**Background**

We rent camera cranes with crews to film units and sports broadcasters, and we build our own equipment. On pitches and golf courses there is no track, no hard standing and often no mains. We need a telescopic camera crane, 38 ft, with levelling nose and remote head, on a turf vehicle. We will build 10 a year.

**Goals**

- Reach 38 ft (11.58 m) from post to nose, and at most 2.6 m when run in.
- Carry 70 kg under the nose, head included, at any reach.
- Change length during a shot at 2 m/s or more at the nose. The crew must be able to swing the arm at any length.
- A lens change must not mean re-rigging.
- Arm: endless pan, tilt 45° up and 35° down, pivot height adjustable by 350 mm.
- Head: endless pan, 240° of tilt, 35° of roll each way.
- Stand level on a 5° slope within 10 s of stopping.
- Drive at 6 km/h.

**Constraints**

- Tail swing at most 2.7 m. Vehicle width at most 2.5 m.
- Ready to work, at most 3.5 t. Nothing the crew lifts on site may exceed 30 kg.
- Hold its heading in a 7 m/s wind with the arm run out.
- 230 V, 6 kW, carried on board, with two hours at full load and no engine running.
- Outdoor use, including showers.
- Head mount: Mitchell flat mount, 2 7/8 in boss with 8 threads to the inch, and a 1/2 in key slot. Camera: 3/8-16 screws and 19 mm rods at 104 mm centres.
- Cost aim: €160,000 per machine in parts and labour.
- Our workshop cuts, folds, welds, turns and mills. Outside firms cast, forge, mould, extrude, laminate composites, print, grind, heat-treat, plate, paint and assemble electronics.

# The design

## What 70 kg at 11.6 m does

Run out, payload, nose and tubes make about 19 kN m at the main tube's mouth. Running out shifts the arm's balance by about 22 kN m, which no crew can hold. Balance therefore decides the layout.

| Choice | Taken | Rejected, and why |
|---|---|---|
| Stages | Four of 2,330 mm | Three need (11.58 − 2.6)/3 = 2.99 m each. With the nose closed to 2.6 m, the tail guard's corners then swing about 2.77 m, over the 2.7 m allowed |
| Balance | Weight carriage roped to the first tube | Fixed tail weight: 22 kN m out of balance. Separately driven carriage: a control fault unbalances the arm |
| Tube guides | Grooved rollers on steel rails | Plastic pads: 46 kN × 0.15 = 6.9 kN of friction in the first stage, above the winch's 6.4 kN peak |
| Tubes | Aluminium extrusions | Carbon fibre: five moulds and hand lay-up strain the cost aim. Steel: each extra kilogram at the nose needs four on the carriage |
| Pan and tilt | By hand, with friction brakes | Two large servo axes cost more, and a balanced arm doesn't need them |
| Levelling | Column on a cross pivot, with four rams | Corner jacks must lift 1,780 × tan 5° = 156 mm at every stop on a 5° slope |

## Tubes that carry each other

The nose axis runs from 2,290 to 11,610 mm. At full reach 870 mm of each tube stays inside the next, with rollers 920 mm apart. The first tail rollers take 19/0.92 = 21 kN. The mouth rollers take that plus the weight, 12 to 13 kN each against 27 kN static.

The sections step from 350 × 392 to 110 × 168 mm, with walls from 6 to 3 mm. Tube 4 sees 2.9 kN m at its collar, about 37 MPa in the plain walls. The upper rail seats are worse, so they run down into the side walls. I estimate 110 MPa there, to be tested. Counter rollers sit on eccentric bushes to take up extrusion tolerance.

## Weights that follow the nose

The carriage moves a quarter as far as the nose, the other way. The basic set balances a 38 kg head. For 70 kg it needs (70 − 38) × 4 = 128 kg more, which is five plates of 25.6 kg. Plates 25 mm thick would weigh 32 kg, over the lifting limit, so they are 20 mm. Each tongue holds 18; the basic set uses 15. The fixed weights change too: two more on the tail, none in front.

A motor and screw trim the saddle by 50 mm each way. At the 55° stop, 1 t pulls with 8.0 kN, at 45° with 6.9 kN. The drive gives about 8.8 kN, which hangs on the screw's friction, so trimming above 45° is to be tested.

## The winch

A balanced arm needs no net lifting as it extends, so the winch only accelerates it and overcomes friction. A 2.5 kW motor and 25:1 gearbox turn two drums at 55 mm rope radius. They give 3.2 kN. At 3,000 rpm the first tube would run at 0.69 m/s; the controller must cap it at 0.65 m/s, so 2.6 m/s at the nose. Peak torque is 6.4 kN × 0.055 m = 352 N m; the gearbox takes 400 N m.

The moving parts equal about 4.2 t at the first tube: ½ × 4,200 × 0.65² = 890 J. Eight run-out buffers take 1,080 J; uncapped, 1,000 J would leave them too little room. Four run-in buffers take only 540 J, so that end relies on a monitored 280 mm slow zone. What a fault in that monitoring does must be worked out before release.

## Post, pivots and wind

About 2 t rests on the column, or 20 kN. Its self-locking screw drive gives 23 kN over 400 mm. The square tubes are 180 and 140 mm, with 8 mm walls.

At 6° the load leans on the cross pivot with 2,000 × 9.81 × 1.9 × sin 6° = 3.9 kN m. The opposed rams give 16 kN m at 2°/s.

A 7 m/s wind turns the run-out arm with about 30 Pa × 1.4 × 18 m³ = 0.75 kN m. On the pan brake, 100 N on the 250 mm lever clamps with about 10.4 kN: 2 × 0.35 × 10.4 × 0.147 = 1.07 kN m.

## Nose and head

If all 70 kg hung at the head's tilt axis, 0.71 m from the nose axis, holding it straight out would take 488 N m. The nose drive gives 480 rated and 840 peak. Pan joint and yoke sit closer, so the real load is lower. Each head axis gives 40 N m; camera and cage slide in slots to balance about tilt. One joint design serves all three head axes.

## The vehicle under it

The column stands 390 mm ahead of the rear axle, so that axle carries 1,390/1,780 = 78% of the crane. At mid wheelbase the forward ram's foot would stand over the deck's front edge, half off its end beam. Two rear jacks relieve the tyres when parked. The rear axle, front hubs, wheels, steering unit and ram, hydraulics and hood are bought.

## Making ten a year

| Pieces | Material | Process and what it asks |
|---|---|---|
| Chassis and deck beams | S355, mostly 50 × 100 × 3 | Sawn and welded; straight cuts |
| Deck, floor, trays, seat base | S235 sheet, 3 mm | Laser, fold, weld |
| Column tubes | S355 | Sawn, drilled, welded; peeled shims take up tube tolerance |
| Fulcrum base, cheeks | 6061-T6, 50 mm | Milled |
| Arm tubes | 6061-T6 | Extruded with screw ports and rail grooves, sawn, drilled |
| Guide rails | Hardened shaft steel | Cut, ends ground; groove lips rolled over them |
| Collars, tail frames | 6061-T6 | Milled from plate |
| Rope drums | C45 | Turned; one left-hand, one right-hand |
| Weights | S235 | Laser |
| Saddle | S355 plate, 20 mm | Laser, weld |
| Guards | S355 and S235 tube, 34 × 2 | Bent, coped, welded |
| Nose and head housings | 6061-T6 | Turned, drilled |
| Electronics cases | 5052-H32 sheet | Laser, fold, weld |
| Column liners, cable trolleys | Acetal | Milled |
| Fenders | HDPE | Rotomoulded outside |
| Circuit boards | FR4 | Assembled outside |

Extrusion dies are the main tooling. The main tube needs a press for a 525 mm circle; I must secure one first.

## Power across moving joints

Two 48 V, 160 Ah batteries feed a 6 kW inverter; a 2 kW generator recharges them. Supply and data pass the pan axis through a slip ring. Leads hang in slack bows at the tilt axis. The arm's loom hangs in eight loops from collars and sliding trolleys. An energy chain serves the trim drive, and slip rings serve the head's joints.

## Building and servicing

Weld the chassis and fit the running gear. Set the column on its pivot, then add rams and fulcrum. Nest and rope the tubes from the smallest outward, fit the winch with its ropes and the carriage, and lower the arm between the cheeks. Guards, carriage ropes, saddle, cases, nose and head follow; weights go on last. Covers on three sliding tubes give access for inspection. Rope studs adjust with nuts.

## Check against the brief

- **Reach and closed reach:** met, 11.61 m against 11.58 m, and 2.29 m against 2.6 m.
- **70 kg at any reach:** to be tested. The rollers have room, but the rail seats' 110 MPa is an estimate; proof-load them, and cycle them for fatigue.
- **Nose speed:** met, 2.6 m/s as capped, against 2 m/s.
- **Swinging by hand, lens change:** to be tested. With 70 kg the trim already stands 20 mm back, leaving 30 mm that way. At full reach 10 mm balances only 1,000 × 0.01/11.61 = 0.9 kg, so which lens changes need other plates has to be worked out.
- **Endless pan:** missed in part. The joint turns endlessly, but a level arm's tail crosses the hood only on level ground with the column fully up. The hand control then clears the monitor's antenna by about 30 mm. Run the head out past the lamps before it crosses. The front monitor must be lifted off its mast before the tail crosses, which with the column up leaves 1.71 − 1.24 = 0.47 m over the mast; at which column heights tail and head then clear mast, hood and lamps has to be worked out.
- **Arm tilt:** met only with the column raised and the arm square to the vehicle: 45° up, and 35° down when run in. With the column down, the hanging pull handle or the head would touch the ground. For steep shots the crew must swing the pull handle up on its hinge; does the buyer also want full tilt over the vehicle's ends, which needs a taller column?
- **Pivot height:** met in travel, 400 mm against 350 mm. Check the lift's 23 kN against the arm's weighed load.
- **Head pan and roll:** met with the arm level, endless and 45° each way against 35°. With the arm steeply up, the loom hangs close behind the head; panning there is to be tested.
- **Head tilt:** missed with the long lens. The joint turns 270°, but the lens reaches about 720 mm from its axis and the pan joint hangs about 340 mm above. Clearing it takes about 380 mm more drop, which could overload the nose drive and would put the camera on the ground at 35° down: does the buyer need 240° with this lens?
- **Levelling:** met, 6° in 3 s against 5° in 10 s.
- **Driving speed:** not shown yet. On firm, level turf 6 km/h takes 1,520 rpm at the transaxle's motor and 7.3 km/h takes 1,840 rpm, but its listing names no speed; the maker must confirm it. A 5° slope takes more than the drive's rated torque, so it can be climbed only for a short time; how long the motor stands it must be worked out.
- **Tail and width:** met, 2.53 m at the guard's corners against 2.7 m, and 2.18 m over the jack feet against 2.5 m.
- **Mass:** estimated at 2.55 t against 3.5 t. Heavy tube sections and the 70 kg weight set may bring it near 3.1 t; to be weighed.
- **Lifting limit:** met, 25.6 kg for a plate and about 26 kg for the head without camera, lens and accessories, against 30 kg.
- **Wind:** met by calculation with dry pads, 0.75 against 1.07 kN m; the grip of a wet disc is to be tested. At 8 m/s the wind would take 0.98 of the brake's 1.07 kN m, too close for an estimated wind area, so run the arm in above 7 m/s. There is no pan lock pin; one must be added for the parked arm, whose brake nobody minds.
- **Power:** missed with a normal reserve. 15.4 kWh × 0.9/6 kW = 2.3 h, but only with the batteries fully drained, and driving, levelling and lamps draw on them too. Keeping a fifth back leaves 1.85 h, so they must grow to 200 Ah each, for 2.3 h and about 36 kg more.
- **Showers:** to be tested; cowls, seals and glands are fitted.
- **Mounts:** met for the head mount and the rods. The camera's two screws are listed as M10 and must be ordered as 3/8-16; the 11 mm slot takes either.
- **Cost:** not costed; parts and labour must be priced against €160,000 before release. Extruded tubes, hand-moved axes and bought running gear serve it.

Weak spots, all still open:

- The rear tyres carry about 1 t each, which their maker must confirm, and the axles are unsprung. An overloaded tyre can burst under the crane: order tyres and wheels rated above the weighed rear load with the 70 kg set.
- The 4 mm fibre stage ropes stretch, and their sheaves are only eight rope diameters. If they part, the outer tubes can run free: wear test ropes out over such a sheave, and replace them well before that life. Whether the M10 catch screws in the tubes stop one that runs free must also be worked out.
- Pedals and drive lever are drawn rigid; their travel must be checked against hood and floor.
- Large laser-cut sheets and sawn beam ends need their edges dressed by hand, a step the shop must add.
- The controller board's converter lacks a ceramic input capacitor, which must be added.

The model that follows has none of these changes yet. The lock pin, rear tyres, stage ropes, larger batteries, run-in monitoring and pricing hold up its release, and so do the two questions to the buyer.

design.py (build123d, millimetres) builds the pieces and their assembly, and ends with product, the parts list, where each made piece names the folder of its shop programs. Part 1 of 8:

FILE: design.py
"""Telescopic camera crane, 38 ft, with levelling nose and remote head, on a turf vehicle."""
import math
from collections import defaultdict
from contextlib import contextmanager
from functools import cache, wraps

from build123d import *

X, Y, Z = Vector(1, 0, 0), Vector(0, 1, 0), Vector(0, 0, 1)
BOTH = (-1, 1)
CUT = Mode.SUBTRACT

# ---------------------------------------------------------------- pose
PAN, TILT, OUT, HEAD_TILT = -90, 9.5, 590, 45

# ---------------------------------------------------------------- vehicle: x rearward, the column on the origin
FRONT_X, FRONT_Y, FRONT_R, FRONT_W, FRONT_RIM = -1390, 575, 275, 250, 254
REAR_X, REAR_Y, REAR_R, REAR_W, REAR_RIM = 390, 600, 315, 300, 305
HUB_FACE, LUG_PCD, KINGPIN_Y, KINGPIN_D, TRACK_ARM = 40, 100, 500, 20, (150, 75)
BRAKE_DISC = (190, 70, 75)  # a front disc's diameter, and its faces from the kingpin
STEER_PIN, STEER_L, STEER_SLANT, STEER_STROKE, STEER_LEAD = (180, 90), 440, 10, (-95, 85), 40  # the ram's pin on the right knuckle, its length, slant, stroke, and travel in a turn of the wheel
BEAM_W, BEAM_H, BEAM_WALL, POST = 50, 100, 3, 50
FLOOR_Z, CHASSIS_Z, DECK_Z, SHEET = 300, 400, 775, 3  # centre heights of the three tiers of beams
CHASSIS_Y, CHASSIS_X, DECK_X, DECK_Y = 250, (-1910, 720), (-1060, 720), 720
FLOOR_BEAMS_X, STUB_BEAM = (-2315, -1885), 380
GIMBAL_BEAM_X, RAM_FOOT = 250, 560
DECK_TOP, FLOOR_TOP, SEAT_TOP = DECK_Z + BEAM_H / 2 + SHEET, FLOOR_Z + BEAM_H / 2 + SHEET, 709
TRAY_Z, TRAY_Y, BATTERY_X, BATTERY_BAY, PUMP_X, PUMP_BAY = 180, (275, 715), -340, 460, -795, 390
SEAT_X, SEAT_Y, FENDER_Y, FENDER_W, SHELL_WALL = -1540, 320, 581, 278, 5
HELM, HELM_LEAN, HELM_D, HELM_L = Vector(-1985, -330, 1070), 36, 48, 470
MAST, MAST_D, MAST_TOP = (-2385, -330), 25, 1240
JACK_Y, JACK_TUBE, JACK_ARM, JACK_WALL, JACK_TRAVEL = 980, 60, 100, 4, (-100, 200)
HOOD_ROWS = [(0, -2575, -2335, 600), (150, -2580, -2335, 605), (320, -2584, -2325, 605), (450, -2574, -2240, 600), (560, -2545, -2130, 590),
             (620, -2505, -2135, 575), (670, -2445, -2200, 545), (697, -2385, -2265, 490)]  # height, front, back, half width
FENDER_ARCH = [(-1858, 245, 28), (-1840, 470, 400), (-1770, 706, 130), (-1120, 706, 110), (-1000, 330, 28), (-1066, 330, 28), (-1150, 585, 90), (-1690, 585, 110), (-1765, 430, 200), (-1785, 245, 28)]
BUMPER_PLAN = [(-2290, -674), (-2500, -674), (-2596, -450), (-2596, 450), (-2500, 674), (-2290, 674)]

# ---------------------------------------------------------------- levelling column
RING_BAR, RING_HIGH, CRADLE, BUSH_FLANGE, PIN_D = 50, 60, (300, 350, 50), 4, 30
PIN_SEAT, PIN_GROOVE = 48, 36
RING_X, RING_Y = GIMBAL_BEAM_X - BEAM_W / 2 - BUSH_FLANGE - 0.5, CRADLE[1] / 2 + BUSH_FLANGE + 0.5
FOOT_Z, FOOT_T, FOOT_BOLTS, FOOT_PIN = DECK_Z + CRADLE[2] / 2, 20, (115, 135), (120, 0)
FOOT_EARTH, CAP_EARTH, BASE_EARTH = (-125, -45), (-100, 0), (88, -103)
COLUMN, SLIDER, COLUMN_WALL, COLUMN_TOP, SLIDER_TOP, LIFT = 180, 140, 8, 1480, 1620, 400
LINER_T, LINER_SCREWS, CLAMP_Z = 8, (900, 1150, 1440), 1290
SHIM_T = (COLUMN - SLIDER) / 2 - COLUMN_WALL - LINER_T - 0.1  # peeled to suit the two tubes, which stray by 2 a side
RAM_LOW, RAM_HIGH, RAM_TOP_R, LUG_T, LUG_GAP, LUG_HALF, LEVEL = DECK_TOP + 52, 1385, 145, 12, 36, 45, 6
RAM_L = math.hypot(RAM_FOOT - RAM_TOP_R, RAM_HIGH - RAM_LOW)
LIFT_LEAD, LIFT_WORM, LIFT_INPUT, LIFT_CENTRES, LIFT_DROOP, LIFT_SHAFT = 6, 10, (50, 690), 252, 20, 14  # 5M belt, 665 long

# ---------------------------------------------------------------- fulcrum: x along the arm
PIVOT_Z, UP, DOWN = 2290, 55, 43
DISC_D, DISC_T, DISC_PCD, SLEW_IN, SLEW_OUT = 330, 15, 200, 139, 217
BASE_Z, BASE = 1680, (210, 600, 50)
CHEEK_Y, CHEEK_T, CHEEK_R, CHEEK_BOLTS = 190, 50, 85, (-70, 0, 70)
BRAKE_R, PAN_CENTRES, TILT_CENTRES = 420, 262, 206.5  # T5 belt of 990, T2.5 belt of 600
TRUNNION_T, TRUNNION_X = 12, 130

# ---------------------------------------------------------------- arm: x along it from the tilt axis, sizes for the closed arm
WIDE, HIGH, WALL = (350, 275, 220, 165, 110), (392, 336, 280, 224, 168), (6, 5, 4, 3.5, 3)
STROKE, PITCH, MAIN_TAIL, SLIDING_L = 2330, 90, -2230, 3290
MOUTH = [1380 + PITCH * k for k in range(5)]
TAIL = [MAIN_TAIL] + [m - SLIDING_L for m in MOUTH[1:]]
RAIL_D, RAIL_L, RAIL_SINK, RAIL_GROOVE = 10, 2480, 2, 10.25  # a rail's centre lies so far under its seat's face; the groove is extruded wider, and its lips are rolled down on the rail
RAIL_LIPS, RAIL_CHAMFER = (15, 0.25), 0.6  # the width and height of the raised lips as extruded, and the rails' ground lead-in
RAIL_SEAT, HAUNCH = (14, 11, 9, 7), (75, 45, 28, 14)  # the inner rails' centres under the outer face, and how far the upper seats run down the side walls
RAIL_Y = [w / 2 - 14 for w in WIDE]
ROLLER_D, ROLLER_W, ROLLER_REACH, AXLE_D = 47, 19, 26.7, 15
COUNTER_W, ECCENTRIC_D, THROW, FLOAT, ECCENTRIC_FLANGE = 18, 20, 1.5, 3, (30, 8)  # the counter rollers take up the extrusions' height, and float on their width
COLLAR_T, REBATE, TAIL_T, SPIGOT = 70, 20, 50, 8
LEDGE_L, LEDGE_H, LEDGE_IN = {1: 30, 2: 20}, 40, 16  # the ledges of the first two tail frames: lengths, height, and their inner face from the tube's side
LOOP_Y, TENSIONER_Y, SHEAVE_R, SHEAVE_W = (0, 0, -25, 0), (0, 20, -45, 20), 16, 14  # the stage ropes of tubes 1 to 3
SLOW_DOWN, OVERTRAVEL = 280, 50  # the end zones, in which the winch stops the arm from full speed, and how far the run-out buffers give
RIBS, PORT = (-110, 0, 110), 14
BRIDLE_R, BRIDLE_Z, FRONT_PULLEY_X, REAR_PULLEY_X = 44, 222, 900, -2295
BRIDLE_Y = {side: [s * (30 + 6 * side + 24 * k) for s in BOTH for k in range(3)] for side in BOTH}  # the carriage ropes over the rear (-1) and the front pulley (1) alternate
DRUM_X, DRUM_R, DRUM_Y, DRUM_W, DRUM_LEAD, ROPE_Y, RETURN_X, WINCH_RATIO = -2140, 55, 80, 78, 6, 153, 1000, 25
CARRIAGE_HOME, TRACK_Y, TRACK_X, TRACK_H, TRIM_Y, TRIM, TRIM_LEAD, TRIM_SHAFT = 370, 162, (-2225, 625), 30, 115, 50, 4, 10
CARRIAGE_T, TABLE_T, SADDLE_T, LEG_T, SADDLE_Y = 20, 25, 20, 20, 350
CARRIAGE_X, CARRIAGE_Z = (-225, 335), HIGH[0] / 2 + TRACK_H
TABLE_Z = CARRIAGE_Z + CARRIAGE_T + TRACK_H
SADDLE_Z, TRIM_SCREW_Z, TRIM_MOTOR_Z, TRIM_PLATE_X = TABLE_Z + TABLE_T, TABLE_Z + TABLE_T / 2, 375, 275
WEIGHT_L, WEIGHT_Z, WEIGHT_T, WEIGHTS, TONGUE_Z, STUDS_Z = 320, (-285, 235), 20, 15, 15, (-105, 135)
FRONT_WEIGHTS, REAR_WEIGHTS, SHELF_X, SHELF_Z = 2, 5, 1220, 20
GUARD_D, GUARD_WALL, GUARD_R, GUARD_Y, GUARD_X, GUARD_Z, BOW_Z, HOOP_Z = 34, 2, 85, 800, (-2393, 1150), -225, 280, 440
GUARD_LEG, BOW_X, HOOP_Y, HANDLE_Y, HANDLE_DROP = 620, -1940, 590, 470, 730
BOX_X, BOX_L, BOX_H, SUPPLY_X, SUPPLY_L, SUPPLY_H, BOX_W = -1550, 860, 175, 880, 420, 110, 270
LEGS_X, LOOM_DROP, LOOM_SAG, LOOM_R, HAND_CONTROL_Y = (-2110, 1290), 26, 540, 75, 310
TROUGH_X, TROUGH_Z, TROUGH_T, CHAIN_Y, CHAIN_D, CHAIN_ENDS = (-1960, -600), 131, 2, 208, 18, (-625, 170)  # the energy chain's ends, on the trough and on the carriage

# ---------------------------------------------------------------- nose and head
NOSE_AXIS, NOSE_Y, NOSE_T, NOSE_BLOCK_T = (550, -250), 75, 12, 50  # from the last tube's end: the nose's axis reaches from 2290 to 11610
HANGER_T, HANGER_DROP, HANGER_FOOT, MITCHELL_T, MITCHELL_D = 15, 200, 72, 15, 73
HEAD_TUBE_D, HEAD_TUBE_R, HEAD_TUBE_Y, HEAD_BACK, HEAD_DROP, FORK_Y, TILT_AHEAD = 32, 80, 110, 345, 710, 152, 70
LENS_Z, ROD_Y, ROD_DROP, CAGE_Z, CAGE_T = 57, 52, 120, (-90, 170), 12  # 19 mm studio rods: 104 apart, 120 under the lens
CAMERA_BACK, CAGE_DOWN, CAMERA_SLIDE, CAGE_SLIDE = 92, 50, (-140, 0), (10, 80)  # camera and cage are slid so far in their slots to balance the tilt, and the slots' reach
NOSE_DRIVE = dict(d=176, flange=160, pcd=144, pilot=127, out=100, out_pcd=72, m=8, seat=21, deep=60, bearing=(25, 47, 12), stator=(115, 70, 40), rear=140, end=183, sensor=76, ratio=160)
HEAD_DRIVE = dict(d=120, flange=110, pcd=96, pilot=80, out=66, out_pcd=46, m=5, seat=17, deep=36, bearing=(20, 32, 7), stator=(76, 46, 20), rear=104, end=130, sensor=42, ratio=100)
SEAT_GRIP = 0.02  # a bearing's outer ring sits in an N7 bore, so much under its size
EDGE_BREAK = 0.3  # on cut edges that a hand meets
BOARD_D, BOARD_PCD, BOARD_T, SPACER, HEAD_BRAKE_H = 98, 88, 1.6, 12, 12

# ---------------------------------------------------------------- screw threads, materials, finishes
LEAD = {3: 0.5, 4: 0.7, 5: 0.8, 6: 1, 8: 1.25, 10: 1.5, 12: 1.75, 16: 2, 20: 2.5, 24: 3}
CLEAR = {3: 3.4, 4: 4.5, 5: 5.5, 6: 6.6, 8: 9, 10: 11, 12: 13.5, 16: 17.5, 20: 22, 24: 26}
CAP_HEAD = {3: 5.5, 4: 7, 5: 8.5, 6: 10, 8: 13, 10: 16, 12: 18, 16: 24, 20: 30}
STEEL, STRONG, C45, STAINLESS = "mild steel S235", "structural steel S355", "steel C45", "stainless steel 304"
ALU, PROFILE, SOFT_ALU, ACETAL = "aluminium 6061-T6", "aluminium 6063-T6", "aluminium 5052-H32", "acetal (POM)"
BLACK, GRAPHITE, GREY, ZINC = "#1c1d20 paint", "#3d4045 paint", "#55595f paint", "zinc steel"
RUBBER, DARK, RED = "black rubber", "#232427 plastic", "#b81e28 plastic"

PIECES, HOLES, BLANKS, BUILDING = {}, defaultdict(list), {}, []


def piece(name, **entry):
    """Enters a piece in the parts list, with the threads that its function cuts."""
    def enter(function):
        PIECES[name] = entry

        @cache
        @wraps(function)
        def make(*sizes):
            BUILDING.append(name)
            part = function(*sizes)
            BUILDING.pop()
            return part
        make.piece = name
        return make
    return enter


def made(name, material, finish=None, **more):
    return piece(name, folder=name.lower().replace(" ", "_"), material=material, **({"finish": finish} if finish else {}), **more)


def bought(name, sold_as, grams, finish, **more):
    return piece(name, bought=sold_as, grams=grams, finish=finish, **more)


# ================================================================ features
def polar(radius, angle):
    return radius * math.cos(math.radians(angle)), radius * math.sin(math.radians(angle))


def circle_of(count, pcd, start=0):
    return [polar(pcd / 2, start + 360 * k / count) for k in range(count)]


def four(x, y, at=(0, 0)):
    return [(at[0] + i * x, at[1] + j * y) for i in BOTH for j in BOTH]


def aim(at, z=Z, x=None):
    """The place whose z axis points along z."""
    z = Vector(z).normalized()
    return Plane(Vector(at), x_dir=x if x is not None else (Y if abs(z.X) > 0.9 else (X - z * z.X).normalized()), z_dir=z).location


def rounded_path(points, radii, closed=False):
    """Lines through points, with an arc at each corner that has a radius."""
    points, edges, ends = [Vector(p) for p in points], [], []
    for k, (p, r) in enumerate(zip(points, radii)):
        if r and (closed or 0 < k < len(points) - 1):
            a, b = (points[k - 1] - p).normalized(), (points[(k + 1) % len(points)] - p).normalized()
            half = math.radians(a.get_angle(b)) / 2
            ends.append((p + a * (r / math.tan(half)), p + (a + b).normalized() * (r / math.sin(half) - r), p + b * (r / math.tan(half))))
        else:
            ends.append((p,))
    for k, end in enumerate(ends):
        if len(end) == 3:
            edges.append(Edge.make_three_point_arc(*end))
        if (closed or k < len(ends) - 1) and (ends[(k + 1) % len(ends)][0] - end[-1]).length > 1e-6:
            edges.append(Edge.make_line(end[-1], ends[(k + 1) % len(ends)][0]))
    return Wire(edges)


class Outline(BaseSketchObject):
    """A polygon through corners (x, y) or (x, y, radius); r rounds the corners that give none."""

    def __init__(self, *corners, r=0, mode=Mode.ADD):
        if sum(a[0] * b[1] - a[1] * b[0] for a, b in zip(corners, corners[1:] + corners[:1])) < 0:
            corners = corners[::-1]
        super().__init__(Face(rounded_path([c[:2] for c in corners], [c[2] if len(c) > 2 else r for c in corners], True)), mode=mode)


def between(x0, x1, y0, y1, r=0, mode=Mode.ADD):
    """A rectangle between limits."""
    return Outline((x0, y0), (x1, y0), (x1, y1), (x0, y1), r=r, mode=mode)


def discs(points, d, mode=Mode.ADD):
    with Locations(*points):
        Circle(d / 2, mode=mode)


def slots(points, m, angle):
    """Slots in which screws of size m shift by 2 mm each way."""
    with Locations(*points):
        SlotOverall(CLEAR[m] + 4, CLEAR[m], rotation=angle, mode=CUT)


def block(x0, x1, y0, y1, z0, z1, r=0, mode=Mode.ADD):
    """A rectangle extruded from z0 to z1, its upright edges rounded."""
    with BuildSketch(Plane.XY.offset(min(z0, z1))) as plan:
        between(x0, x1, y0, y1, r)
    extrude(plan.sketch, abs(z1 - z0), mode=mode)


def rod(a, b, d, mode=Mode.ADD):
    """A cylinder from a to b."""
    a, b = Vector(a), Vector(b)
    add(Solid.make_cylinder(d / 2, (b - a).length, Plane(aim(a, b - a))), mode=mode)


def turned(z0, outside, inside=(), edge=0.5, at=Location(), mode=Mode.ADD):
    """A revolve from z0 through steps (diameter, up to z), outside and inside, with its edges chamfered for a lead-in."""
    def side(steps):
        starts = [z0] + [z for _, z in steps]
        return [Vector(d / 2, h) for (d, z), start in zip(steps, starts) for h in (start, z)]
    ring = side(outside) + side(inside or [(0, outside[-1][1])])[::-1]
    ring = [p for k, p in enumerate(ring) if (p - ring[k - 1]).length > 1e-6]
    corners = []
    for k, p in enumerate(ring):
        a, b = ring[k - 1] - p, ring[(k + 1) % len(ring)] - p
        size = min(edge, a.length / 3, b.length / 3) if p.X and b.cross(a).Z > 0 else 0
        corners += [p + a.normalized() * size, p + b.normalized() * size] if size else [p]
    with BuildSketch(Plane.XZ) as half:
        Outline(*[(p.X, p.Y) for p in corners])
    add(Solid.revolve(half.sketch.face(), 360, Axis.Z).moved(at), mode=mode)


def drill(points, d, depth, top=0, way=-Z, kind="drill", sink=0, bore=None, pitch=None):
    """Holes from points (x, y) on the face at top, or from points (x, y, z), along way. sink: a countersink's diameter; bore: a counterbore's diameter and depth."""
    name, tools = BUILDING[-1], []
    BLANKS.setdefault(name, BuildPart._get_context().part)
    for point in points:
        at = Vector(*point, top) if len(tuple(point)) == 2 else Vector(point)
        plane = Plane(aim(at, way))
        tools.append(Solid.make_cylinder(d / 2, depth, plane))
        if sink:
            tools[-1] += Solid.make_cone(sink / 2, d / 2, (sink - d) / 2, plane)
        if bore:
            tools[-1] += Solid.make_cylinder(bore[0] / 2, bore[1], plane)
        HOLES[name].append(dict(at=at, way=way, d=d, depth=depth, kind=kind, sink=sink, bore=bore, pitch=pitch))
        if kind == "tap":
            thread(False, d, at, at + way * depth, pitch)
    add(tools, mode=CUT)


def thread(male, d, start, end, pitch=None):
    PIECES[BUILDING[-1]].setdefault("threads", []).append({"male": male, "d": d, "pitch": pitch or LEAD[d], "from": tuple(Vector(start)), "to": tuple(Vector(end))})


def tap(points, m, depth, top=0, way=-Z):
    drill(points, m, depth, top, way, "tap")


def ream(points, d, depth, top=0, way=-Z):
    drill(points, d, depth, top, way, "ream")


def clear(points, m, depth, top=0, way=-Z, head=None, sunk=0):
    """Clearance holes for screws of size m: plain, with head "sunk" countersunk, or counterbored by sunk."""
    drill(points, CLEAR[m], depth, top, way, sink=2.24 * m if head == "sunk" else 0, bore=(math.ceil(CAP_HEAD[m] + 1), sunk) if sunk else None)


def folded(path, t, y0, y1):
    """Sheet of thickness t whose middle follows path in XZ, from y0 to y1, bent at an inside radius of 1.5 t."""
    points = [Vector(p) for p in path]
    normals = [Z.cross((b - a).normalized()) for a, b in zip(points, points[1:])]
    sides = []
    for side in BOTH:
        corners = []
        for k, p in enumerate(points):
            a, b = normals[max(k - 1, 0)], normals[min(k, len(normals) - 1)]
            q, turn = p + (a + b) * (side * t / 2 / (1 + a.dot(b))), a.cross(b).Z
            corners.append((q.X, q.Y, 0 if abs(turn) < 1e-6 else 1.5 * t if turn * side > 0 else 2.5 * t))
        sides.append(corners[::side])
    with BuildSketch(Plane.XZ.offset(-y1)) as section:
        Outline(*sides[0], *sides[1])
    extrude(section.sketch, y1 - y0)


def break_edges():
    """Chamfers a sheet's cut edges on both of its sides."""
    part, rims = BuildPart._get_context().part, []
    for skin in ([face] for face in part.faces().sort_by(SortBy.AREA)[-2:]):
        for face in skin:  # a side runs on through the bends
            for edge in face.edges():
                beyond = next(other for other in part.faces() if other != face and edge in other.edges())
                if face.normal_at(edge @ 0.5).dot(beyond.normal_at(edge @ 0.5)) < 0.99:
                    rims.append(edge)
                elif beyond not in skin:
                    skin.append(beyond)
    chamfer(rims, EDGE_BREAK)


def break_ends(axis):
    """Chamfers the edges of both end faces. Milled ones are cut so in the program; sawn ones are dressed by hand, inside and out."""
    levels = BuildPart._get_context().part.edges().group_by(axis)
    chamfer(levels[0] + levels[-1], EDGE_BREAK)


def bent(path, d, wall, radius):
    """Tube swept along path."""
    line = rounded_path(path, [radius] * len(path))
    with BuildSketch(Plane(aim(path[0], Vector(path[1]) - Vector(path[0])))) as section:
        Circle(d / 2)
        Circle(d / 2 - wall, mode=CUT)
    sweep(section.sketch, line)


def hollow_bar(w, h, wall, length):
    """Rectangular hollow section along x, centred."""
    with BuildSketch(Plane.YZ) as section:
        RectangleRounded(w, h, 2 * wall)
        RectangleRounded(w - 2 * wall, h - 2 * wall, wall, mode=CUT)
    extrude(section.sketch, length / 2, both=True)
    break_ends(Axis.X)


def hexagon(across, z0, z1, mode=Mode.ADD):
    with BuildSketch(Plane.XY.offset(z0)) as plan:
        RegularPolygon(across / 2, 6, major_radius=False)
    extrude(plan.sketch, z1 - z0, mode=mode)


def round_bar(d, length, bore=0):
    with BuildPart() as p:
        turned(0, [(d, length)], [(bore, length)], edge=0)
    return p.part


# ================================================================ standard parts
STANDARDS = {"Cap screw": "ISO4762", "Button screw": "ISO7380", "Sunk screw": "ISO10642", "Hex bolt": "ISO4017", "Set screw": "ISO4026", "Stud": "ROD", "Nut": "ISO4032", "Lock nut": "ISO10511"}
HEX = {4: (7, 2.8, 3.2), 5: (8, 3.5, 4.7), 6: (10, 4, 5.2), 8: (13, 5.3, 6.8), 10: (16, 6.4, 8.4), 12: (18, 7.5, 10.8), 16: (24, 10, 14.8), 20: (30, 12.5, 18)}  # across flats, head, nut
BUTTON = {3: (5.7, 1.65), 4: (7.6, 2.2), 5: (9.5, 2.75), 6: (10.5, 3.3), 8: (14, 4.4), 10: (17.5, 5.5)}


@cache
def make_screw(kind, d, length):
    with BuildPart() as p:
        rod((0, 0, -length), (0, 0, 0), d)
        if kind == "Cap screw":
            rod((0, 0, 0), (0, 0, d), CAP_HEAD[d])
            hexagon(0.8 * d, d / 2, d, CUT)
        elif kind == "Button screw":
            Cone(BUTTON[d][0] / 2, 0.55 * d, BUTTON[d][1], align=(Align.CENTER, Align.CENTER, Align.MIN))
            hexagon(0.6 * d, BUTTON[d][1] / 3, d, CUT)
        elif kind == "Sunk screw":
            Cone(d / 2, 1.12 * d, 0.62 * d, align=(Align.CENTER, Align.CENTER, Align.MAX))
            hexagon(0.6 * d, -0.4 * d, 0, CUT)
        elif kind == "Hex bolt":
            hexagon(HEX[d][0], 0, HEX[d][1])
        elif kind == "Set screw":
            hexagon(d / 2, -0.6 * d, 0, CUT)
    return p.part


@cache
def make_nut(d):
    with BuildPart() as p:
        hexagon(HEX[d][0], 0, HEX[d][2])
        Hole(d / 2)
    return p.part


@cache
def make_lock_nut(d):
    with BuildPart() as p:
        add(make_nut(d))
        turned(HEX[d][2], [(0.94 * HEX[d][0], 1.2 * d)], [(d, 1.2 * d)], edge=0.3)
    return p.part


@piece("Insert M6", bought="INSERT M6x5")
def make_insert():
    with BuildPart() as p:
        turned(-5, [(7, 0)], [(6, 0)], edge=0)
    return p.part


@piece("Clinch nut M6", bought="CLINCH M6")
def make_clinch_nut():
    with BuildPart() as p:
        turned(-0.9, [(8.7, 0), (11, 4)], [(6, 4)], edge=0)
    return p.part


@piece("Clinch stud M6", bought="STUD M6x16")
def make_clinch_stud():
    return round_bar(6, 16)


def bearing_ring(size, outer):
    bore, outside, width = size
    split = bore + 0.32 * (outside - bore)
    with BuildPart() as p:
        turned(0, [(outside if outer else split, width)], [(split + 0.1 if outer else bore, width)], edge=0.3)
    return p.part


SHAFT_FLAT, BELT_PULLEY_W, BELT_PULLEY_SCREW = 0.4, 20, (5, 8)  # a driving flat from the axis, in diameters; the 5M pulleys' width and set screw
BELT_FLANGE_H, BELT_FLANGE_T = 3, 1


def belt_flanges(d, width):
    """The small pulley of each drive keeps the belt between two flanges."""
    for z in (0, width - BELT_FLANGE_T):
        rod((0, 0, z), (0, 0, z + BELT_FLANGE_T), d + 2 * BELT_FLANGE_H)


def pulley(d, bore, flanged=False):
    """A toothed pulley drawn at the belt's seat. It slips onto its shaft: the flat in its bore drives, and a set screw between two teeth bears on that flat."""
    with BuildPart() as p:
        rod((0, 0, 0), (0, 0, BELT_PULLEY_W), d)
        if flanged:
            belt_flanges(d, BELT_PULLEY_W)
        keyed(bore + 0.02, 0, BELT_PULLEY_W, CUT)
        Cone(bore / 2 + 0.5, bore / 2 - 1.5, 2, align=(Align.CENTER, Align.CENTER, Align.MIN), mode=CUT)  # the lead-in
        tap([(d / 2, 0, BELT_PULLEY_W / 2)], BELT_PULLEY_SCREW[0], d / 2 - SHAFT_FLAT * bore, way=-X)
    return p.part


def encoder_pulley(d, width):
    """It slips onto the encoder's 6 mm shaft, and a set screw between two teeth bears on the flat."""
    with BuildPart() as p:
        rod((0, 0, 0), (0, 0, width), d)
        belt_flanges(d, width)
        rod((0, 0, 0), (0, 0, width), 6.02, CUT)
        tap([(d / 2, 0, width / 2)], 3, d / 2 - 2, way=-X)
    return p.part


def keyed(d, z0, z1, mode=Mode.ADD, at=Location()):
    """A shaft end, or its bore, with a driving flat."""
    with BuildSketch(Plane(at * Pos(0, 0, z0))) as section:
        Circle(d / 2)
        between(SHAFT_FLAT * d, d, -d, d, mode=CUT)
    extrude(section.sketch, z1 - z0, mode=mode)


def belt(big, small, centres, thick, width):
    """A closed belt on wheels at the origin and at x = centres."""
    lean = math.degrees(math.acos((big - small) / 2 / centres))
    with BuildPart() as p:
        with BuildSketch():
            for more, mode in ((thick, Mode.ADD), (0, CUT)):
                a, b = polar(big / 2 + more, lean), polar(small / 2 + more, lean)
                with BuildLine():
                    ThreePointArc(a, (-big / 2 - more, 0), (a[0], -a[1]))
                    Line((a[0], -a[1]), (centres + b[0], -b[1]))
                    ThreePointArc((centres + b[0], -b[1]), (centres + small / 2 + more, 0), (centres + b[0], b[1]))
                    Line((centres + b[0], b[1]), a)
                make_face(mode=mode)
        extrude(amount=width)
    return p.part


def motor_case(d, length, flange, holes, m, shaft):
    """A motor's case from its flange on z = 0 down, with tapped holes in the flange and the room of its armature."""
    with BuildPart() as p:
        block(-flange / 2, flange / 2, -flange / 2, flange / 2, -12, 0, flange / 8)
        turned(-length, [(0.6 * d, -0.86 * length), (d, -12)], edge=2)
        turned(-0.84 * length, [(shaft + 0.06, -0.78 * length), (0.6 * d + 1, -16), (shaft + 0.06, 0)], edge=0, mode=CUT)
        tap(four(holes, holes), m, 12)
    return p.part


def motor_rotor(d, length, shaft, reach):
    with BuildPart() as p:
        turned(-0.84 * length + 0.1, [(shaft, -0.78 * length + 0.1), (0.6 * d, -16.1), (shaft, 2)], edge=0)
        keyed(shaft, 2, reach)
    return p.part


# ================================================================ vehicle
def beam(length):
    with BuildPart() as p:
        hollow_bar(BEAM_W, BEAM_H, BEAM_WALL, length)
    return p.part


CROSS_BEAM = 2 * (DECK_Y - BEAM_W)
POST_L = DECK_Z - CHASSIS_Z - BEAM_H
AXLE_BOLTS = four(45, 40)


@made("Chassis rail", STRONG, BLACK)
def make_chassis_rail():
    return beam(CHASSIS_X[1] - CHASSIS_X[0])


@made("Cross beam", STRONG, BLACK)
def make_cross_beam():
    return beam(CROSS_BEAM)


@made("Floor beam", STRONG, BLACK)
def make_floor_beam():
    return beam(STUB_BEAM)


@made("Deck side beam", STRONG, GRAPHITE)
def make_deck_side_beam():
    return beam(DECK_X[1] - DECK_X[0])


@made("Ram beam", STRONG, BLACK)
def make_ram_beam():
    return beam(2 * GIMBAL_BEAM_X - BEAM_W)


@made("Gimbal beam", STRONG, BLACK)
def make_gimbal_beam():
    with BuildPart() as p:
        hollow_bar(BEAM_W, BEAM_H, BEAM_WALL, CROSS_BEAM)
        drill([(0, -BEAM_W / 2, 0)], 50, BEAM_W, way=Y)
    return p.part


@made("Gimbal sleeve", STRONG, BLACK)
def make_gimbal_sleeve():
    with BuildPart() as p:
        turned(0, [(49.8, BEAM_W)], [(PIN_D + 6, BEAM_W)])
    return p.part


@made("Front axle", STRONG, BLACK)
def make_front_axle():
    with BuildPart() as p:
        hollow_bar(BEAM_W, BEAM_H, BEAM_WALL, 2 * KINGPIN_Y + BEAM_W)
        drill([(s * KINGPIN_Y, 0) for s in BOTH], 32, BEAM_H, BEAM_H / 2)
    return p.part


@made("Kingpin sleeve", STRONG, BLACK)
def make_kingpin_sleeve():
    with BuildPart() as p:
        turned(-BEAM_H / 2 - 4, [(31.8, BEAM_H / 2 + 4)], [(KINGPIN_D + 4, BEAM_H / 2 + 4)])
    return p.part


@made("Kingpin bush", "phosphor bronze")
def make_kingpin_bush():
    with BuildPart() as p:
        turned(-2, [(32, 0), (KINGPIN_D + 4.05, 30)], [(KINGPIN_D + 0.1, 30)], edge=0.3)
    return p.part


@made("Kingpin", "alloy steel 42CrMo4", "blackened steel")
def make_kingpin():
    grip = 2 * (EAR + 14)
    with BuildPart() as p:
        turned(-10, [(30, 0), (KINGPIN_D, grip - 5), (16, grip + 22)])
        thread(True, 16, (0, 0, grip + 22), (0, 0, grip - 0.5))
        drill([(15, 0, -5)], 5, 30, way=-X)  # for a bar that holds it against the nut
    return p.part


@made("Deck post", STRONG, BLACK)
def make_deck_post():
    with BuildPart() as p:
        hollow_bar(POST, POST, BEAM_WALL, POST_L)
    return p.part


@made("Jack arm", STRONG, BLACK)
def make_jack_arm():
    with BuildPart() as p:
        hollow_bar(JACK_ARM, JACK_ARM, JACK_WALL, 2 * JACK_Y + JACK_TUBE + 20)
    return p.part


@made("Axle plate", STEEL, BLACK)
def make_axle_plate():
    with BuildPart() as p:
        block(-65, 65, -60, 60, 0, 8, 8)
        clear(AXLE_BOLTS, 12, 8, 8)
    return p.part


AXLE_SPACER = (30, 14)


@made("Axle spacer", STRONG, BLACK)
def make_axle_spacer():
    """It is welded to the rail's web, and bears its bolt's preload between plate and axle."""
    return round_bar(AXLE_SPACER[0], BEAM_H, AXLE_SPACER[1])


RAM_TURNS, HOSE_HOLE, MAINS_HOLE, DECK_HOLE, DECK_EARTH = (0, 90, 180, 270), Vector(400, 40), (-330, -160), 60, (-310, -70)
DECK_HOSES = [HOSE_HOLE.rotate(Axis.Z, turn) for turn in RAM_TURNS] + [MAINS_HOLE]
REAR_MONITOR, DESK_SOCKET, DRIVER_STOP = (640, -480), (-160, -630), (-1765, 0)


@made("Deck plate", STEEL, GRAPHITE)
def make_deck_plate():
    with BuildPart() as p:
        with BuildSketch():
            between(DECK_X[0] + 10, DECK_X[1] - 10, 10 - DECK_Y, DECK_Y - 10, 15)
            RectangleRounded(2 * GIMBAL_BEAM_X - BEAM_W + 16, 540, 20, mode=CUT)
            discs(DECK_HOSES, DECK_HOLE, CUT)
            discs([REAR_MONITOR], 16, CUT)
            discs([DESK_SOCKET], 22.5, CUT)
            with PolarLocations(RAM_FOOT, len(RAM_TURNS)), GridLocations(0, LUG_GAP + LUG_T, 1, 2):
                Rectangle(2 * LUG_HALF + 0.3, LUG_T + 0.3, mode=CUT)
        extrude(amount=SHEET)
        break_edges()
        tap([DECK_EARTH], 6, SHEET, SHEET)
    return p.part


@bought("Deck grommet", "rubber grommet for a 60 mm hole in 3 mm sheet, bore 52", 14, RUBBER, material="rubber")
def make_deck_grommet():
    with BuildPart() as p:
        turned(-SHEET - 3, [(DECK_HOLE + 6, -SHEET), (DECK_HOLE, 0), (DECK_HOLE + 6, 3)], [(DECK_HOLE - 8, 3)], edge=1)
    return p.part


EARTH_LUG_T, EARTH_LUG_END = 1, (24, 0, 3.5)


@bought("Earth lug", "tinned copper ring terminal M6 for 6 mm2, with toothed ring", 4, "stainless steel")
def make_earth_lug():
    with BuildPart() as p:
        rod((0, 0, 0), (0, 0, EARTH_LUG_T), 12)
        block(0, 14, -2, 2, 0, EARTH_LUG_T)
        rod((11, 0, EARTH_LUG_END[2]), EARTH_LUG_END, 6.5)
        rod((0, 0, 0), (0, 0, EARTH_LUG_T), 6.4, CUT)
    return p.part


HOOD_SCREWS = [(-2460, y) for y in (-420, -140, 140, 420)]
HOOD_DATUM = HOOD_SCREWS[1]  # this screw places the hood; the others stand in slots, for the moulding's scatter and its growth in the sun
PEDALS, LEVER, HELM_HOLE = [(-2180, -450), (-2180, -165)], (-1990, -60), (-2250, HELM.Y)


@made("Floor plate", STEEL, BLACK)
def make_floor_plate():
    with BuildPart() as p:
        with BuildSketch():
            half = [(CHASSIS_X[0] - 2, 660, 5), (-2498, 660, 10), (-2594, 446, 10)]
            Outline(*half, *[(x, -y, r) for x, y, r in half[::-1]])
            discs([*PEDALS, LEVER, MAST], 18, CUT)
            discs([HELM_HOLE], DECK_HOLE, CUT)
            slots([at for at in HOOD_SCREWS if at != HOOD_DATUM], 6, 90)
        extrude(amount=SHEET)
        break_edges()
        clear([HOOD_DATUM] + [(x + s * 30, y) for x, y in PEDALS + [LEVER] for s in BOTH], 6, SHEET, SHEET)
    return p.part


BUMPER_PATH, BUMPER_T = [(x + 2596, y) for x, y in BUMPER_PLAN], 4
BUMPER_SIDE, BUMPER_BOLTS = BUMPER_PLAN[-1][1] + BUMPER_T / 2, [(-2360, z) for z in (305, 360, 415)]


@made("Bumper", STEEL, GRAPHITE)
def make_bumper():
    with BuildPart() as p:
        folded(BUMPER_PATH, BUMPER_T, -445, -250)
        for s in BOTH:  # the lower edge rises toward the front
            with BuildSketch(Plane.XY.offset(s * 674 - 10)) as side:
                Outline((125, -249), (307, -249), (307, -252), (125, -285))
            extrude(side.sketch, 20, mode=CUT)
        block(-10, 125, -285, -240, -700, 700, mode=CUT)
        break_edges()
        for s in BOTH:
            clear([(x - BUMPER_PLAN[2][0], -z, s * BUMPER_SIDE) for x, z in BUMPER_BOLTS], 10, BUMPER_T, way=-s * Z)
    return p.part


@made("Bumper bracket", STEEL, BLACK)
def make_bumper_bracket():
    with BuildPart() as p:
        block(BUMPER_BOLTS[0][0] - 20, FLOOR_BEAMS_X[0] - BEAM_W / 2, 270, 435, 0, 6)
        tap(BUMPER_BOLTS, 10, 6, 6)
    return p.part


SEAT_BASE_PATH = [(-1916, FLOOR_TOP), (-1916, 560), (-1800, SEAT_TOP - SHEET / 2), (DECK_X[0] - 25, SEAT_TOP - SHEET / 2), *[(DECK_X[0] - x, CHASSIS_Z + (BEAM_H + SHEET) / 2) for x in (25, 65)]]
SEAT_BOLTS, FENDER_SCREWS = four(140, 90), [(x, 605) for x in (-1620, -1340)]
EXTINGUISHER = (-1190, -625)
EXTINGUISHER_BOLTS = [(EXTINGUISHER[0] - 60, EXTINGUISHER[1] + s * 22) for s in BOTH]
SEAT_BEARERS_X, SEAT_BEARER_L, SEAT_POST_L = (-1640, -1360), 870, SEAT_TOP - SHEET - POST - CHASSIS_Z - BEAM_H / 2


@made("Seat bearer", STRONG, BLACK)
def make_seat_bearer():
    """Two of them lie across under both seats, from fender to fender."""
    with BuildPart() as p:
        hollow_bar(POST, POST, BEAM_WALL, SEAT_BEARER_L)
    return p.part


@made("Seat post", STRONG, BLACK)
def make_seat_post():
    with BuildPart() as p:
        hollow_bar(POST, POST, BEAM_WALL, SEAT_POST_L)
    return p.part


@made("Seat base", STEEL, BLACK)
def make_seat_base():
    with BuildPart() as p:
        folded(SEAT_BASE_PATH, SHEET, -320, 320)
        block(-1740, -1130, -680, 680, SEAT_TOP - SHEET, SEAT_TOP, 30)
        break_edges()
        clear([(SEAT_X + x, s * SEAT_Y + y) for s in BOTH for x, y in SEAT_BOLTS], 8, SHEET, SEAT_TOP)
        clear([(x, s * y) for s in BOTH for x, y in FENDER_SCREWS], 6, SHEET, SEAT_TOP)
        drill([DRIVER_STOP], 22.5, SHEET, SEAT_TOP)
        drill(EXTINGUISHER_BOLTS, 6, SHEET, SEAT_TOP, kind="seat")
    return p.part


def tray_path(bay):
    return [(s * (bay / 2 - SHEET), z) for s in BOTH for z in (40, SHEET / 2)[::-s]]


TRAY_BOLTS, TRAY_HALF, LOUVRE_SCREWS = four(120, 140), (TRAY_Y[1] - TRAY_Y[0]) / 2, (60, 410)


def tray(bay):
    folded(tray_path(bay), SHEET, -TRAY_HALF, TRAY_HALF)
    break_edges()
    clear(TRAY_BOLTS, 8, SHEET, SHEET)


@made("Battery tray", STEEL, BLACK)
def make_battery_tray():
    with BuildPart() as p:
        tray(BATTERY_BAY)
    return p.part


@made("Tray side", STEEL, BLACK)
def make_tray_side():
    with BuildPart() as p:
        block(-TRAY_HALF, TRAY_HALF, 8, DECK_Z - BEAM_H / 2 - TRAY_Z, 0, SHEET)
        break_edges()
        drill([(12 - TRAY_HALF, z) for z in LOUVRE_SCREWS], 8.7, SHEET, SHEET, kind="seat")
    return p.part


@made("Pump tray", STEEL, BLACK)
def make_pump_tray():
    with BuildPart() as p:
        tray(PUMP_BAY)
    return p.part


LOUVRE_HALF, LOUVRE_T = (BATTERY_BAY + SHEET) / 2 + 1, 2
LOUVRE_PATH = [(-LOUVRE_HALF, 32), (-LOUVRE_HALF, 0), (LOUVRE_HALF, 0), (LOUVRE_HALF, 32)]


@made("Louvre panel", STEEL, GREY)
def make_louvre_panel():
    with BuildPart() as p:
        folded(LOUVRE_PATH, LOUVRE_T, -470, 0)
        with BuildSketch():
            with Locations(*[(0, -55 - 42 * k) for k in range(9)]):
                SlotOverall(380, 12)  # slots for the pressed louvres
        extrude(amount=LOUVRE_T, both=True, mode=CUT)
        break_edges()
        for s in BOTH:
            clear([(s * (LOUVRE_HALF + 1), -z, 19) for z in LOUVRE_SCREWS], 6, LOUVRE_T, way=-s * X)
    return p.part


def hood_body(inset):
    """The front hood with its dash: a loft through rounded sections from the floor up, or the room that lies inset inside it."""
    rows, sections = HOOD_ROWS, []
    for k, (z, front, back, half) in enumerate(rows):
        a, b = rows[max(k - 1, 0)], rows[min(k + 1, len(rows) - 1)]
        more = [inset * math.hypot(1, (b[i] - a[i]) / (b[0] - a[0])) for i in (1, 2, 3)]
        front, back, half = front + more[0], back - more[1], half - more[2]
        z += inset * ((k == 0) - (k == len(rows) - 1))
        bulge = lambda v: math.copysign(abs(v) ** (2 / 3.2), v)
        points = [Vector((front + back) / 2 + (back - front) / 2 * bulge(c), half * bulge(s), z) for c, s in circle_of(36, 2)]
        sections.append(Wire([Edge.make_spline(points, periodic=True, parameters=list(range(37)))]))
    return Solid.make_loft(sections)


MARKER, MARKER_SIZE, ANTENNA = Vector(-2470, 610, 265), (28, 120), (-28, 170, 240)
HOOD_SEAM = [(-2405, 30), (-2395, 330), (-2290, 540), (-2320, 720)]
HELM_AXIS = Vector(polar(1, 90 - HELM_LEAN)[0], 0, polar(1, 90 - HELM_LEAN)[1])


@bought("Hood", "turf vehicle front hood with dash, polyethylene with moulded-in M6 inserts", 10500, "#3a3d42 plastic", material="HDPE")
def make_hood():
    with BuildPart() as p:
        add(hood_body(0))
        with BuildSketch(Plane.XZ):  # the seam between hood and dash
            Outline(*HOOD_SEAM, *[(x + 5, z) for x, z in HOOD_SEAM[::-1]])
        extrude(amount=700, both=True, mode=CUT)
        add(hood_body(2))
        add(hood_body(SHELL_WALL), mode=CUT)
        for x, y in HOOD_SCREWS:
            rod((x, y, 2), (x, y, 20), 20)
        for s in BOTH:  # a flat for each side marker
            with BuildSketch(Plane(aim((MARKER.X, s * MARKER.Y, MARKER.Z), -s * Y))):
                RectangleRounded(MARKER_SIZE[0] + 8, MARKER_SIZE[1] + 8, 10)
            extrude(amount=14)
            tap([(MARKER.X, s * MARKER.Y, MARKER.Z)], 6, 12, way=-s * Y)
        drill([MAST], MAST_D + 2, 720, 710)
        tap(HOOD_SCREWS, 6, 18, way=Z)
    return p.part


@bought("Side marker", "amber reflector 120 x 28 with M6 stud", 18, "#d98a1f plastic")
def make_side_marker():
    with BuildPart() as p:
        with BuildSketch():
            RectangleRounded(*MARKER_SIZE, 6)
        extrude(amount=5)
        rod((0, 0, -9), (0, 0, 0), 6)
        thread(True, 6, (0, 0, 0), (0, 0, -9))
    return p.part


def inset_outline(corners, by):
    """The same rounded polygon, by smaller all round."""
    points = [Vector(c[:2]) for c in corners]
    sense = math.copysign(1, sum(a.cross(b).Z for a, b in zip(points, points[1:] + points[:1])))
    out = []
    for k, p in enumerate(points):
        a, b = (Z.cross(v.normalized()) * sense for v in (p - points[k - 1], points[(k + 1) % len(points)] - p))
        q = p + (a + b) * (by / (1 + a.dot(b)))
        out.append((q.X, q.Y, corners[k][2] - by * math.copysign(1, a.cross(b).Z * sense)))
    return out


def cushion(corners, width, edge, inset=0):
    """A side outline in XZ, extruded across and rounded at both sides."""
    with BuildPart() as p:
        with BuildSketch(Plane.XZ):
            Outline(*inset_outline(corners, inset))
        extrude(amount=width / 2 - inset, both=True)
        fillet(p.faces().filter_by(Plane.XZ).edges(), edge - inset)
    return p.part


def fender_body(inset):
    return cushion([(x - FRONT_X, z, r) for x, z, r in FENDER_ARCH], FENDER_W, 22, inset)


@made("Fender", "HDPE", "#33363b plastic")
def make_fender():
    skin, room = fender_body(0), fender_body(SHELL_WALL)
    with BuildPart() as p:
        add(skin)
        add(room, mode=CUT)
        drill([(x - FRONT_X, s * (y - FENDER_Y)) for s in BOTH for x, y in FENDER_SCREWS], 7, SHELL_WALL, SEAT_TOP - SHEET)
    return p.part


@bought("Seat", "low-back vinyl seat on a steel pan", 7000, "#5d5b60 plastic")
def make_seat():
    shape = cushion([(-240, 0, 42), (260, 0, 45), (350, 440, 48), (250, 465, 48), (140, 105, 70), (-235, 110, 50)], 470, 38)
    with BuildPart() as p:
        add(shape)
        tap(SEAT_BOLTS, 8, 20, way=Z)
    return p.part


def tyre(radius, width, rim):
    half, seat = width / 2, 0.98 * rim / 2  # the beads are 2 % under the rim, and the air presses them onto its flanges
    with BuildPart() as p:
        with BuildSketch(Plane.XZ):
            for inset, mode in ((0, Mode.ADD), (14, CUT)):
                side = [(seat - inset, half - 27 - inset, 0), (seat + 16, half - 27 - inset, 0), (seat + 50, half - inset, 40), (radius - inset, half - inset, 60 - inset)]
                Outline(*side, *[(r, -z, c) for r, z, c in side[::-1]], mode=mode)
            with Locations(*[(radius, half * k / 4) for k in (-2, -1, 0, 1, 2)]):
                Rectangle(12, 7, mode=CUT)
        revolve(axis=Axis.Z)
    return p.part


def alloy_wheel(width, rim):
    """An alloy wheel, its outer face toward +z: well, flanges, eight spokes and four lug holes."""
    half = width / 2 - 27
    with BuildPart() as p:
        turned(-half - 6, [(rim + 28, -half), (rim, half), (rim + 28, half + 6)], [(rim - 14, HUB_FACE), (60.2, HUB_FACE + 12), (rim - 14, half + 6)], edge=1.5)
        with BuildSketch(Plane.XY.offset(HUB_FACE)):
            with PolarLocations(0, 8, 22.5):
                Outline((70, -13), (rim / 2 - 16, -rim / 2 * 0.24), (rim / 2 - 16, rim / 2 * 0.24), (70, 13), r=7)
        extrude(amount=12, mode=CUT)
        clear(circle_of(4, LUG_PCD), 12, 12, HUB_FACE + 12)
    return p.part


@bought("Front tyre", "turf tyre 22 x 10-10, 6 ply", 9000, RUBBER, material="rubber")
def make_front_tyre():
    return tyre(FRONT_R, FRONT_W, FRONT_RIM)


@bought("Rear tyre", "turf tyre 25 x 12-12, 6 ply", 14000, RUBBER, material="rubber")
def make_rear_tyre():
    return tyre(REAR_R, REAR_W, REAR_RIM)


@bought("Front wheel", "alloy wheel 10 x 8, 4 on 100", 4500, BLACK)
def make_front_wheel():
    return alloy_wheel(FRONT_W, FRONT_RIM)


@bought("Rear wheel", "alloy wheel 12 x 10, 4 on 100", 6500, BLACK)
def make_rear_wheel():
    return alloy_wheel(REAR_W, REAR_RIM)


STUB_Z, HUB_Y, EAR = FRONT_R - FLOOR_Z, FRONT_Y + HUB_FACE - KINGPIN_Y, BEAM_H / 2 + 6.2

def knuckle(side):
    """A steering knuckle about its kingpin, with the stub axle toward side and the track arm rearward."""
    pins = [TRACK_ARM] + [STEER_PIN] * (side > 0)
    with BuildPart() as p:
        block(-26, 26, side * 40, side * 58, -EAR - 14, EAR + 14)
        for z in (-EAR - 14, EAR):
            block(-26, 26, -side * 24, side * 58, z, z + 14, 10)
        with BuildSketch(Plane.XY.offset(-EAR - 14)):
            x, y = pins[-1]
            Outline(*[(a, side * b) for a, b in ((20, 10), (-10, -20), (45, -TRACK_ARM[1] - 14), (x + 16, -y - 14), (x + 16, 14 - TRACK_ARM[1]), (62, 14 - TRACK_ARM[1]))], r=6)
        extrude(amount=14)
        block(-70, -20, side * 42, side * 58, STUB_Z - 25, STUB_Z + 25)
        block(-108, -60, side * 42, side * 95, STUB_Z - 35, STUB_Z + 35, 8)  # the brake's caliper
        rod((0, side * (BRAKE_DISC[1] - 0.5), STUB_Z), (0, side * (BRAKE_DISC[2] + 0.5), STUB_Z), BRAKE_DISC[0] + 4, CUT)
        turned(58, [(35, HUB_Y + 12.1), (48, HUB_Y + 20)], edge=0, at=aim((0, 0, STUB_Z), side * Y))
        drill([(0, 0)], KINGPIN_D + 0.05, 2 * EAR + 28, EAR + 14)
        tap([(x, -side * y) for x, y in pins], 12, 14, -EAR)
    return p.part


FRONT_HUB = "turf vehicle steering knuckle with hub, taper roller bearings and hydraulic disc brake"


@bought("Left knuckle", FRONT_HUB, 4800, BLACK)
def make_left_knuckle():
    return knuckle(-1)


@bought("Right knuckle", FRONT_HUB, 4800, BLACK)
def make_right_knuckle():
    return knuckle(1)


@bought("Front hub", FRONT_HUB, 3200, ZINC)
def make_front_hub():
    with BuildPart() as p:
        turned(58.1 - HUB_Y, [(70, BRAKE_DISC[1] - HUB_Y), (BRAKE_DISC[0], BRAKE_DISC[2] - HUB_Y), (70, -16), (130, 0), (60, 12)], [(35.06, 12)], edge=0)
        tap(circle_of(4, LUG_PCD), 12, 16)
    return p.part


TIE_ROD = 2 * (KINGPIN_Y - TRACK_ARM[1])
TIE_T, STEER_EYE, STEER_SHOULDER = 15, 16, 16.3  # on the screws' shoulders the tie rod stays free even in plate that is rolled 0.6 over and coated


@made("Tie rod", STEEL, BLACK)
def make_tie_rod():
    with BuildPart() as p:
        block(-TIE_ROD / 2 - 18, TIE_ROD / 2 + 18, -15, 15, 0, TIE_T, 12)
        break_edges()
        ream([(s * TIE_ROD / 2, 0) for s in BOTH], 16, TIE_T, TIE_T)
    return p.part


@bought("Shoulder screw", "ISO 7379 shoulder screw 16 x 16, M12", 66, "blackened steel")
def make_shoulder_screw():
    with BuildPart() as p:
        turned(-14, [(12, 0), (15.94, STEER_SHOULDER), (24, 27)], edge=0)
        hexagon(8, 21, 27, CUT)
        thread(True, 12, (0, 0, 0), (0, 0, -14))
    return p.part


STEER_FOOT = Vector(STEER_PIN[0], KINGPIN_Y - STEER_PIN[1]) - Vector(polar(STEER_L, 90 - STEER_SLANT))


@made("Steering lug", STRONG, BLACK)
def make_steering_lug():
    foot = BEAM_W / 2 - STEER_FOOT.X
    with BuildPart() as p:
        with BuildSketch():
            Outline((foot, -110, 0), (18, -18, 14), (18, 18, 14), (foot, 18, 0))
        extrude(amount=15)
        tap([(0, 0)], 12, 15, 15)
    return p.part


STEERING_RAM = "double-acting hydraulic steering cylinder 32/16 x 180 with bushed eyes, both ports at its foot"  # its ends are the lock: 36 degrees at the inner wheel, a turning circle of 8.3 m
STEER_BORE, STEER_PISTON, STEER_PORTS, STEER_PORT_Z = 60, 20, (55, 85), 32
STEER_GLAND = STEER_BORE + STEER_PISTON + STEER_STROKE[1] - STEER_STROKE[0]


def steering_eye(y, toward):
    half = STEER_EYE / 2
    block(-9, 9, y, y + toward * 36, -half, half)
    rod((0, y, -half), (0, y, half), 32)
    rod((0, y, -half), (0, y, half), 16, CUT)


@bought("Steering barrel", STEERING_RAM, 900, BLACK)
def make_steering_barrel():
    with BuildPart() as p:
        turned(35, [(40, STEER_GLAND + 25)], [(0, STEER_BORE), (32.06, STEER_GLAND), (16.06, STEER_GLAND + 25)], edge=0, at=aim((0, 0, 0), Y))
        block(-10, 10, STEER_PORTS[0] - 13, STEER_PORTS[1] + 13, 17, STEER_PORT_Z, 3)
        rod((0, STEER_PORTS[1], 23), (0, STEER_GLAND + 10, 23), 8)
        steering_eye(0, 1)
    return p.part


@bought("Steering rod", STEERING_RAM, 450, "chrome")
def make_steering_rod():
    piston = STEER_BORE - STEER_STROKE[0]
    with BuildPart() as p:
        turned(piston, [(32, piston + STEER_PISTON), (16, STEER_L - 35)], edge=0, at=aim((0, 0, 0), Y))
        steering_eye(STEER_L, -1)
    return p.part


TRANSAXLE, REAR_FACE = "transaxle motor 48 V 5 kW with planetary reducer 30:1, differential and brake", REAR_Y + HUB_FACE


@bought("Transaxle case", TRANSAXLE, 52000, GRAPHITE)
def make_transaxle_case():
    pad = CHASSIS_Z - BEAM_H / 2 - REAR_R
    with BuildPart() as p:
        turned(16.1 - REAR_FACE, [(68, -90), (230, 90), (68, REAR_FACE - 16.1)], edge=8, at=aim((0, 0, 0), Y))
        turned(-90, [(190, -20), (170, 205)], edge=8, at=aim((175, 0, 40), Y))
        for s in BOTH:
            block(-62, 62, s * CHASSIS_Y - 56, s * CHASSIS_Y + 56, 0, pad, 8)
        rod((0, -REAR_FACE, 0), (0, REAR_FACE, 0), 32.06, CUT)
        tap([(x, s * CHASSIS_Y + y) for s in BOTH for x, y in AXLE_BOLTS], 12, pad, pad)
    return p.part


@bought("Rear axle", TRANSAXLE, 12000, ZINC)
def make_rear_axle():
    with BuildPart() as p:
        turned(-REAR_FACE - 12, [(60, -REAR_FACE), (130, 16 - REAR_FACE), (32, REAR_FACE - 16), (130, REAR_FACE), (60, REAR_FACE + 12)], edge=0)
        for s in BOTH:
            tap(circle_of(4, LUG_PCD), 12, 16, s * REAR_FACE, -s * Z)
    return p.part


@bought("Battery", "lithium iron phosphate battery 48 V 160 Ah with protection, thermistor and 200 A fuse", 72000, DARK)
def make_battery():
    with BuildPart() as p:
        block(-205, 205, -190, 190, 0, 400, 15)
        for s in BOTH:
            rod((s * 120, 140, 400), (s * 120, 140, 420), 26)
        tap(TRAY_BOLTS, 8, 20, way=Z)
    return p.part


@bought("Hydraulic pack", "hydraulic power pack 48 V 1.5 kW, 120 bar, with tank, levelling valves and a priority valve for the steering", 24000, GRAPHITE)
def make_hydraulic_pack():
    with BuildPart() as p:
        block(-150, 150, -170, 170, 0, 14, 15)
        block(-40, 30, -175, 20, 14, 300, 6)
        turned(30, [(150, 165)], edge=12, at=aim((0, -95, 110), X))
        turned(40, [(125, 150), (90, 170)], edge=6, at=aim((0, -105, 110), -X))
        block(-140, 140, 20, 165, 14, 260, 25)
        for z in (215, 265):
            rod((-110, -140, z), (100, -140, z), 36)
        rod((80, 90, 260), (80, 90, 295), 50)
        tap(TRAY_BOLTS, 8, 14, way=Z)
    return p.part


@bought("Inverter", "inverter and charger, 48 V and 230 V, 6 kW, with 30 mA RCD, traction controller and 200 A drive contactor with 24 V coil", 22000, GREY)
def make_inverter():
    with BuildPart() as p:
        block(-160, 160, -180, 180, 0, 230, 10)
        for k in range(-3, 4):
            block(42 * k - 4, 42 * k + 4, -170, 170, 230, 260)
        tap(TRAY_BOLTS, 8, 20, way=Z)
    return p.part


HELM_FOOT = HELM - HELM_AXIS * (HELM_L - 5)
HELM_ACROSS = Vector(HELM_AXIS.Z, 0, -HELM_AXIS.X)
HELM_HALF, HELM_T, HELM_TOE, HELM_BOLTS = 60, 4, FLOOR_BEAMS_X[0] + 5, four(26, 38)
HELM_PATH = [(HELM_FOOT.X + 70 * HELM_ACROSS.X, FLOOR_TOP), *[(HELM_FOOT.X + k * HELM_ACROSS.X, HELM_FOOT.Z + k * HELM_ACROSS.Z) for k in (70, -40)]]


@made("Helm bracket", STEEL, BLACK)
def make_helm_bracket():
    seat = HELM_FOOT - Y * HELM.Y + HELM_AXIS * (HELM_T / 2)
    with BuildPart() as p:
        folded(HELM_PATH, HELM_T, -HELM_HALF, HELM_HALF)
        break_edges()
        drill([seat], 52, HELM_T, way=-HELM_AXIS)
        clear([seat + HELM_ACROSS * x + Y * y for x, y in HELM_BOLTS], 8, HELM_T, way=-HELM_AXIS)
    return p.part


@made("Helm cheek", STEEL, BLACK)
def make_helm_cheek():
    """Two of them box the bracket in, each over a floor beam."""
    with BuildPart() as p:
        with BuildSketch():
            Outline(*HELM_PATH, (HELM_TOE, FLOOR_TOP))
        extrude(amount=HELM_T)
        break_edges()
    return p.part


HELM_UNIT = "steering column with friction brake on a hydrostatic orbital steering unit, 32 cm3 a turn"  # with the pump off it steers as a hand pump
HELM_PORTS = four(10, 10)


@bought("Helm", HELM_UNIT, 4300, BLACK)
def make_helm():
    with BuildPart() as p:
        turned(7 - HELM_L, [(74, 110 - HELM_L), (HELM_D, -40)], [(0, -200), (19.06, -40)], edge=0)
        block(-38, 38, -50, 50, 7 - HELM_L, 19 - HELM_L, 10)
        tap(HELM_BOLTS, 8, 12, 7 - HELM_L, Z)
    return p.part


@bought("Helm shaft", HELM_UNIT, 500, ZINC)
def make_helm_shaft():
    with BuildPart() as p:
        rod((0, 0, -199.9), (0, 0, -38), 19)
        keyed(19, -38, -10)
        tap([(0, 0)], 8, 22, -10)
    return p.part


@bought("Steering wheel", "steering wheel 350", 1200, DARK)
def make_steering_wheel():
    with BuildPart() as p:
        turned(-14, [(352, 14)], [(296, 14)], edge=0)
        fillet(p.edges().filter_by(GeomType.CIRCLE), 11)
        turned(-38, [(70, -4)], edge=4)
        with BuildSketch(Plane.XY.offset(-10)):
            with PolarLocations(0, 3):
                Outline((20, -20), (160, -11), (160, 11), (20, 20))
        extrude(amount=6)
        keyed(19, -38, -10, CUT)
        clear([(0, 0)], 8, 6, -4)
    return p.part


@bought("Pedal", "floor pedal with position sensor", 700, DARK)
def make_pedal():
    return pedal()


@bought("Brake pedal", "floor pedal with master cylinder and position sensor", 1200, DARK)
def make_brake_pedal():
    return pedal(30)


def pedal(reservoir=0):
    with BuildPart() as p:
        with BuildSketch(Plane.XZ):
            Outline((-45, 0), (50, 0), (50, 22), (-75, 135), (-88, 122), (-20, 40), (-45, 25), r=4)
        extrude(amount=38, both=True)
        if reservoir:
            turned(0, [(reservoir, 45), (reservoir + 4, 55)], edge=1, at=Pos(-55, 0, 0))
        tap([(s * 30, 0) for s in BOTH], 6, 14, way=Z)
    return p.part


@bought("Drive lever", "forward and reverse lever with switches", 900, DARK)
def make_drive_lever():
    with BuildPart() as p:
        block(-50, 50, -40, 40, 0, 110, 14)
        turned(110, [(22, 170), (48, 225)], edge=9)
        tap([(s * 30, 0) for s in BOTH], 6, 14, way=Z)
    return p.part


JACK_UNIT = "weld-on drop-leg screw jack 2 t, 300 travel"
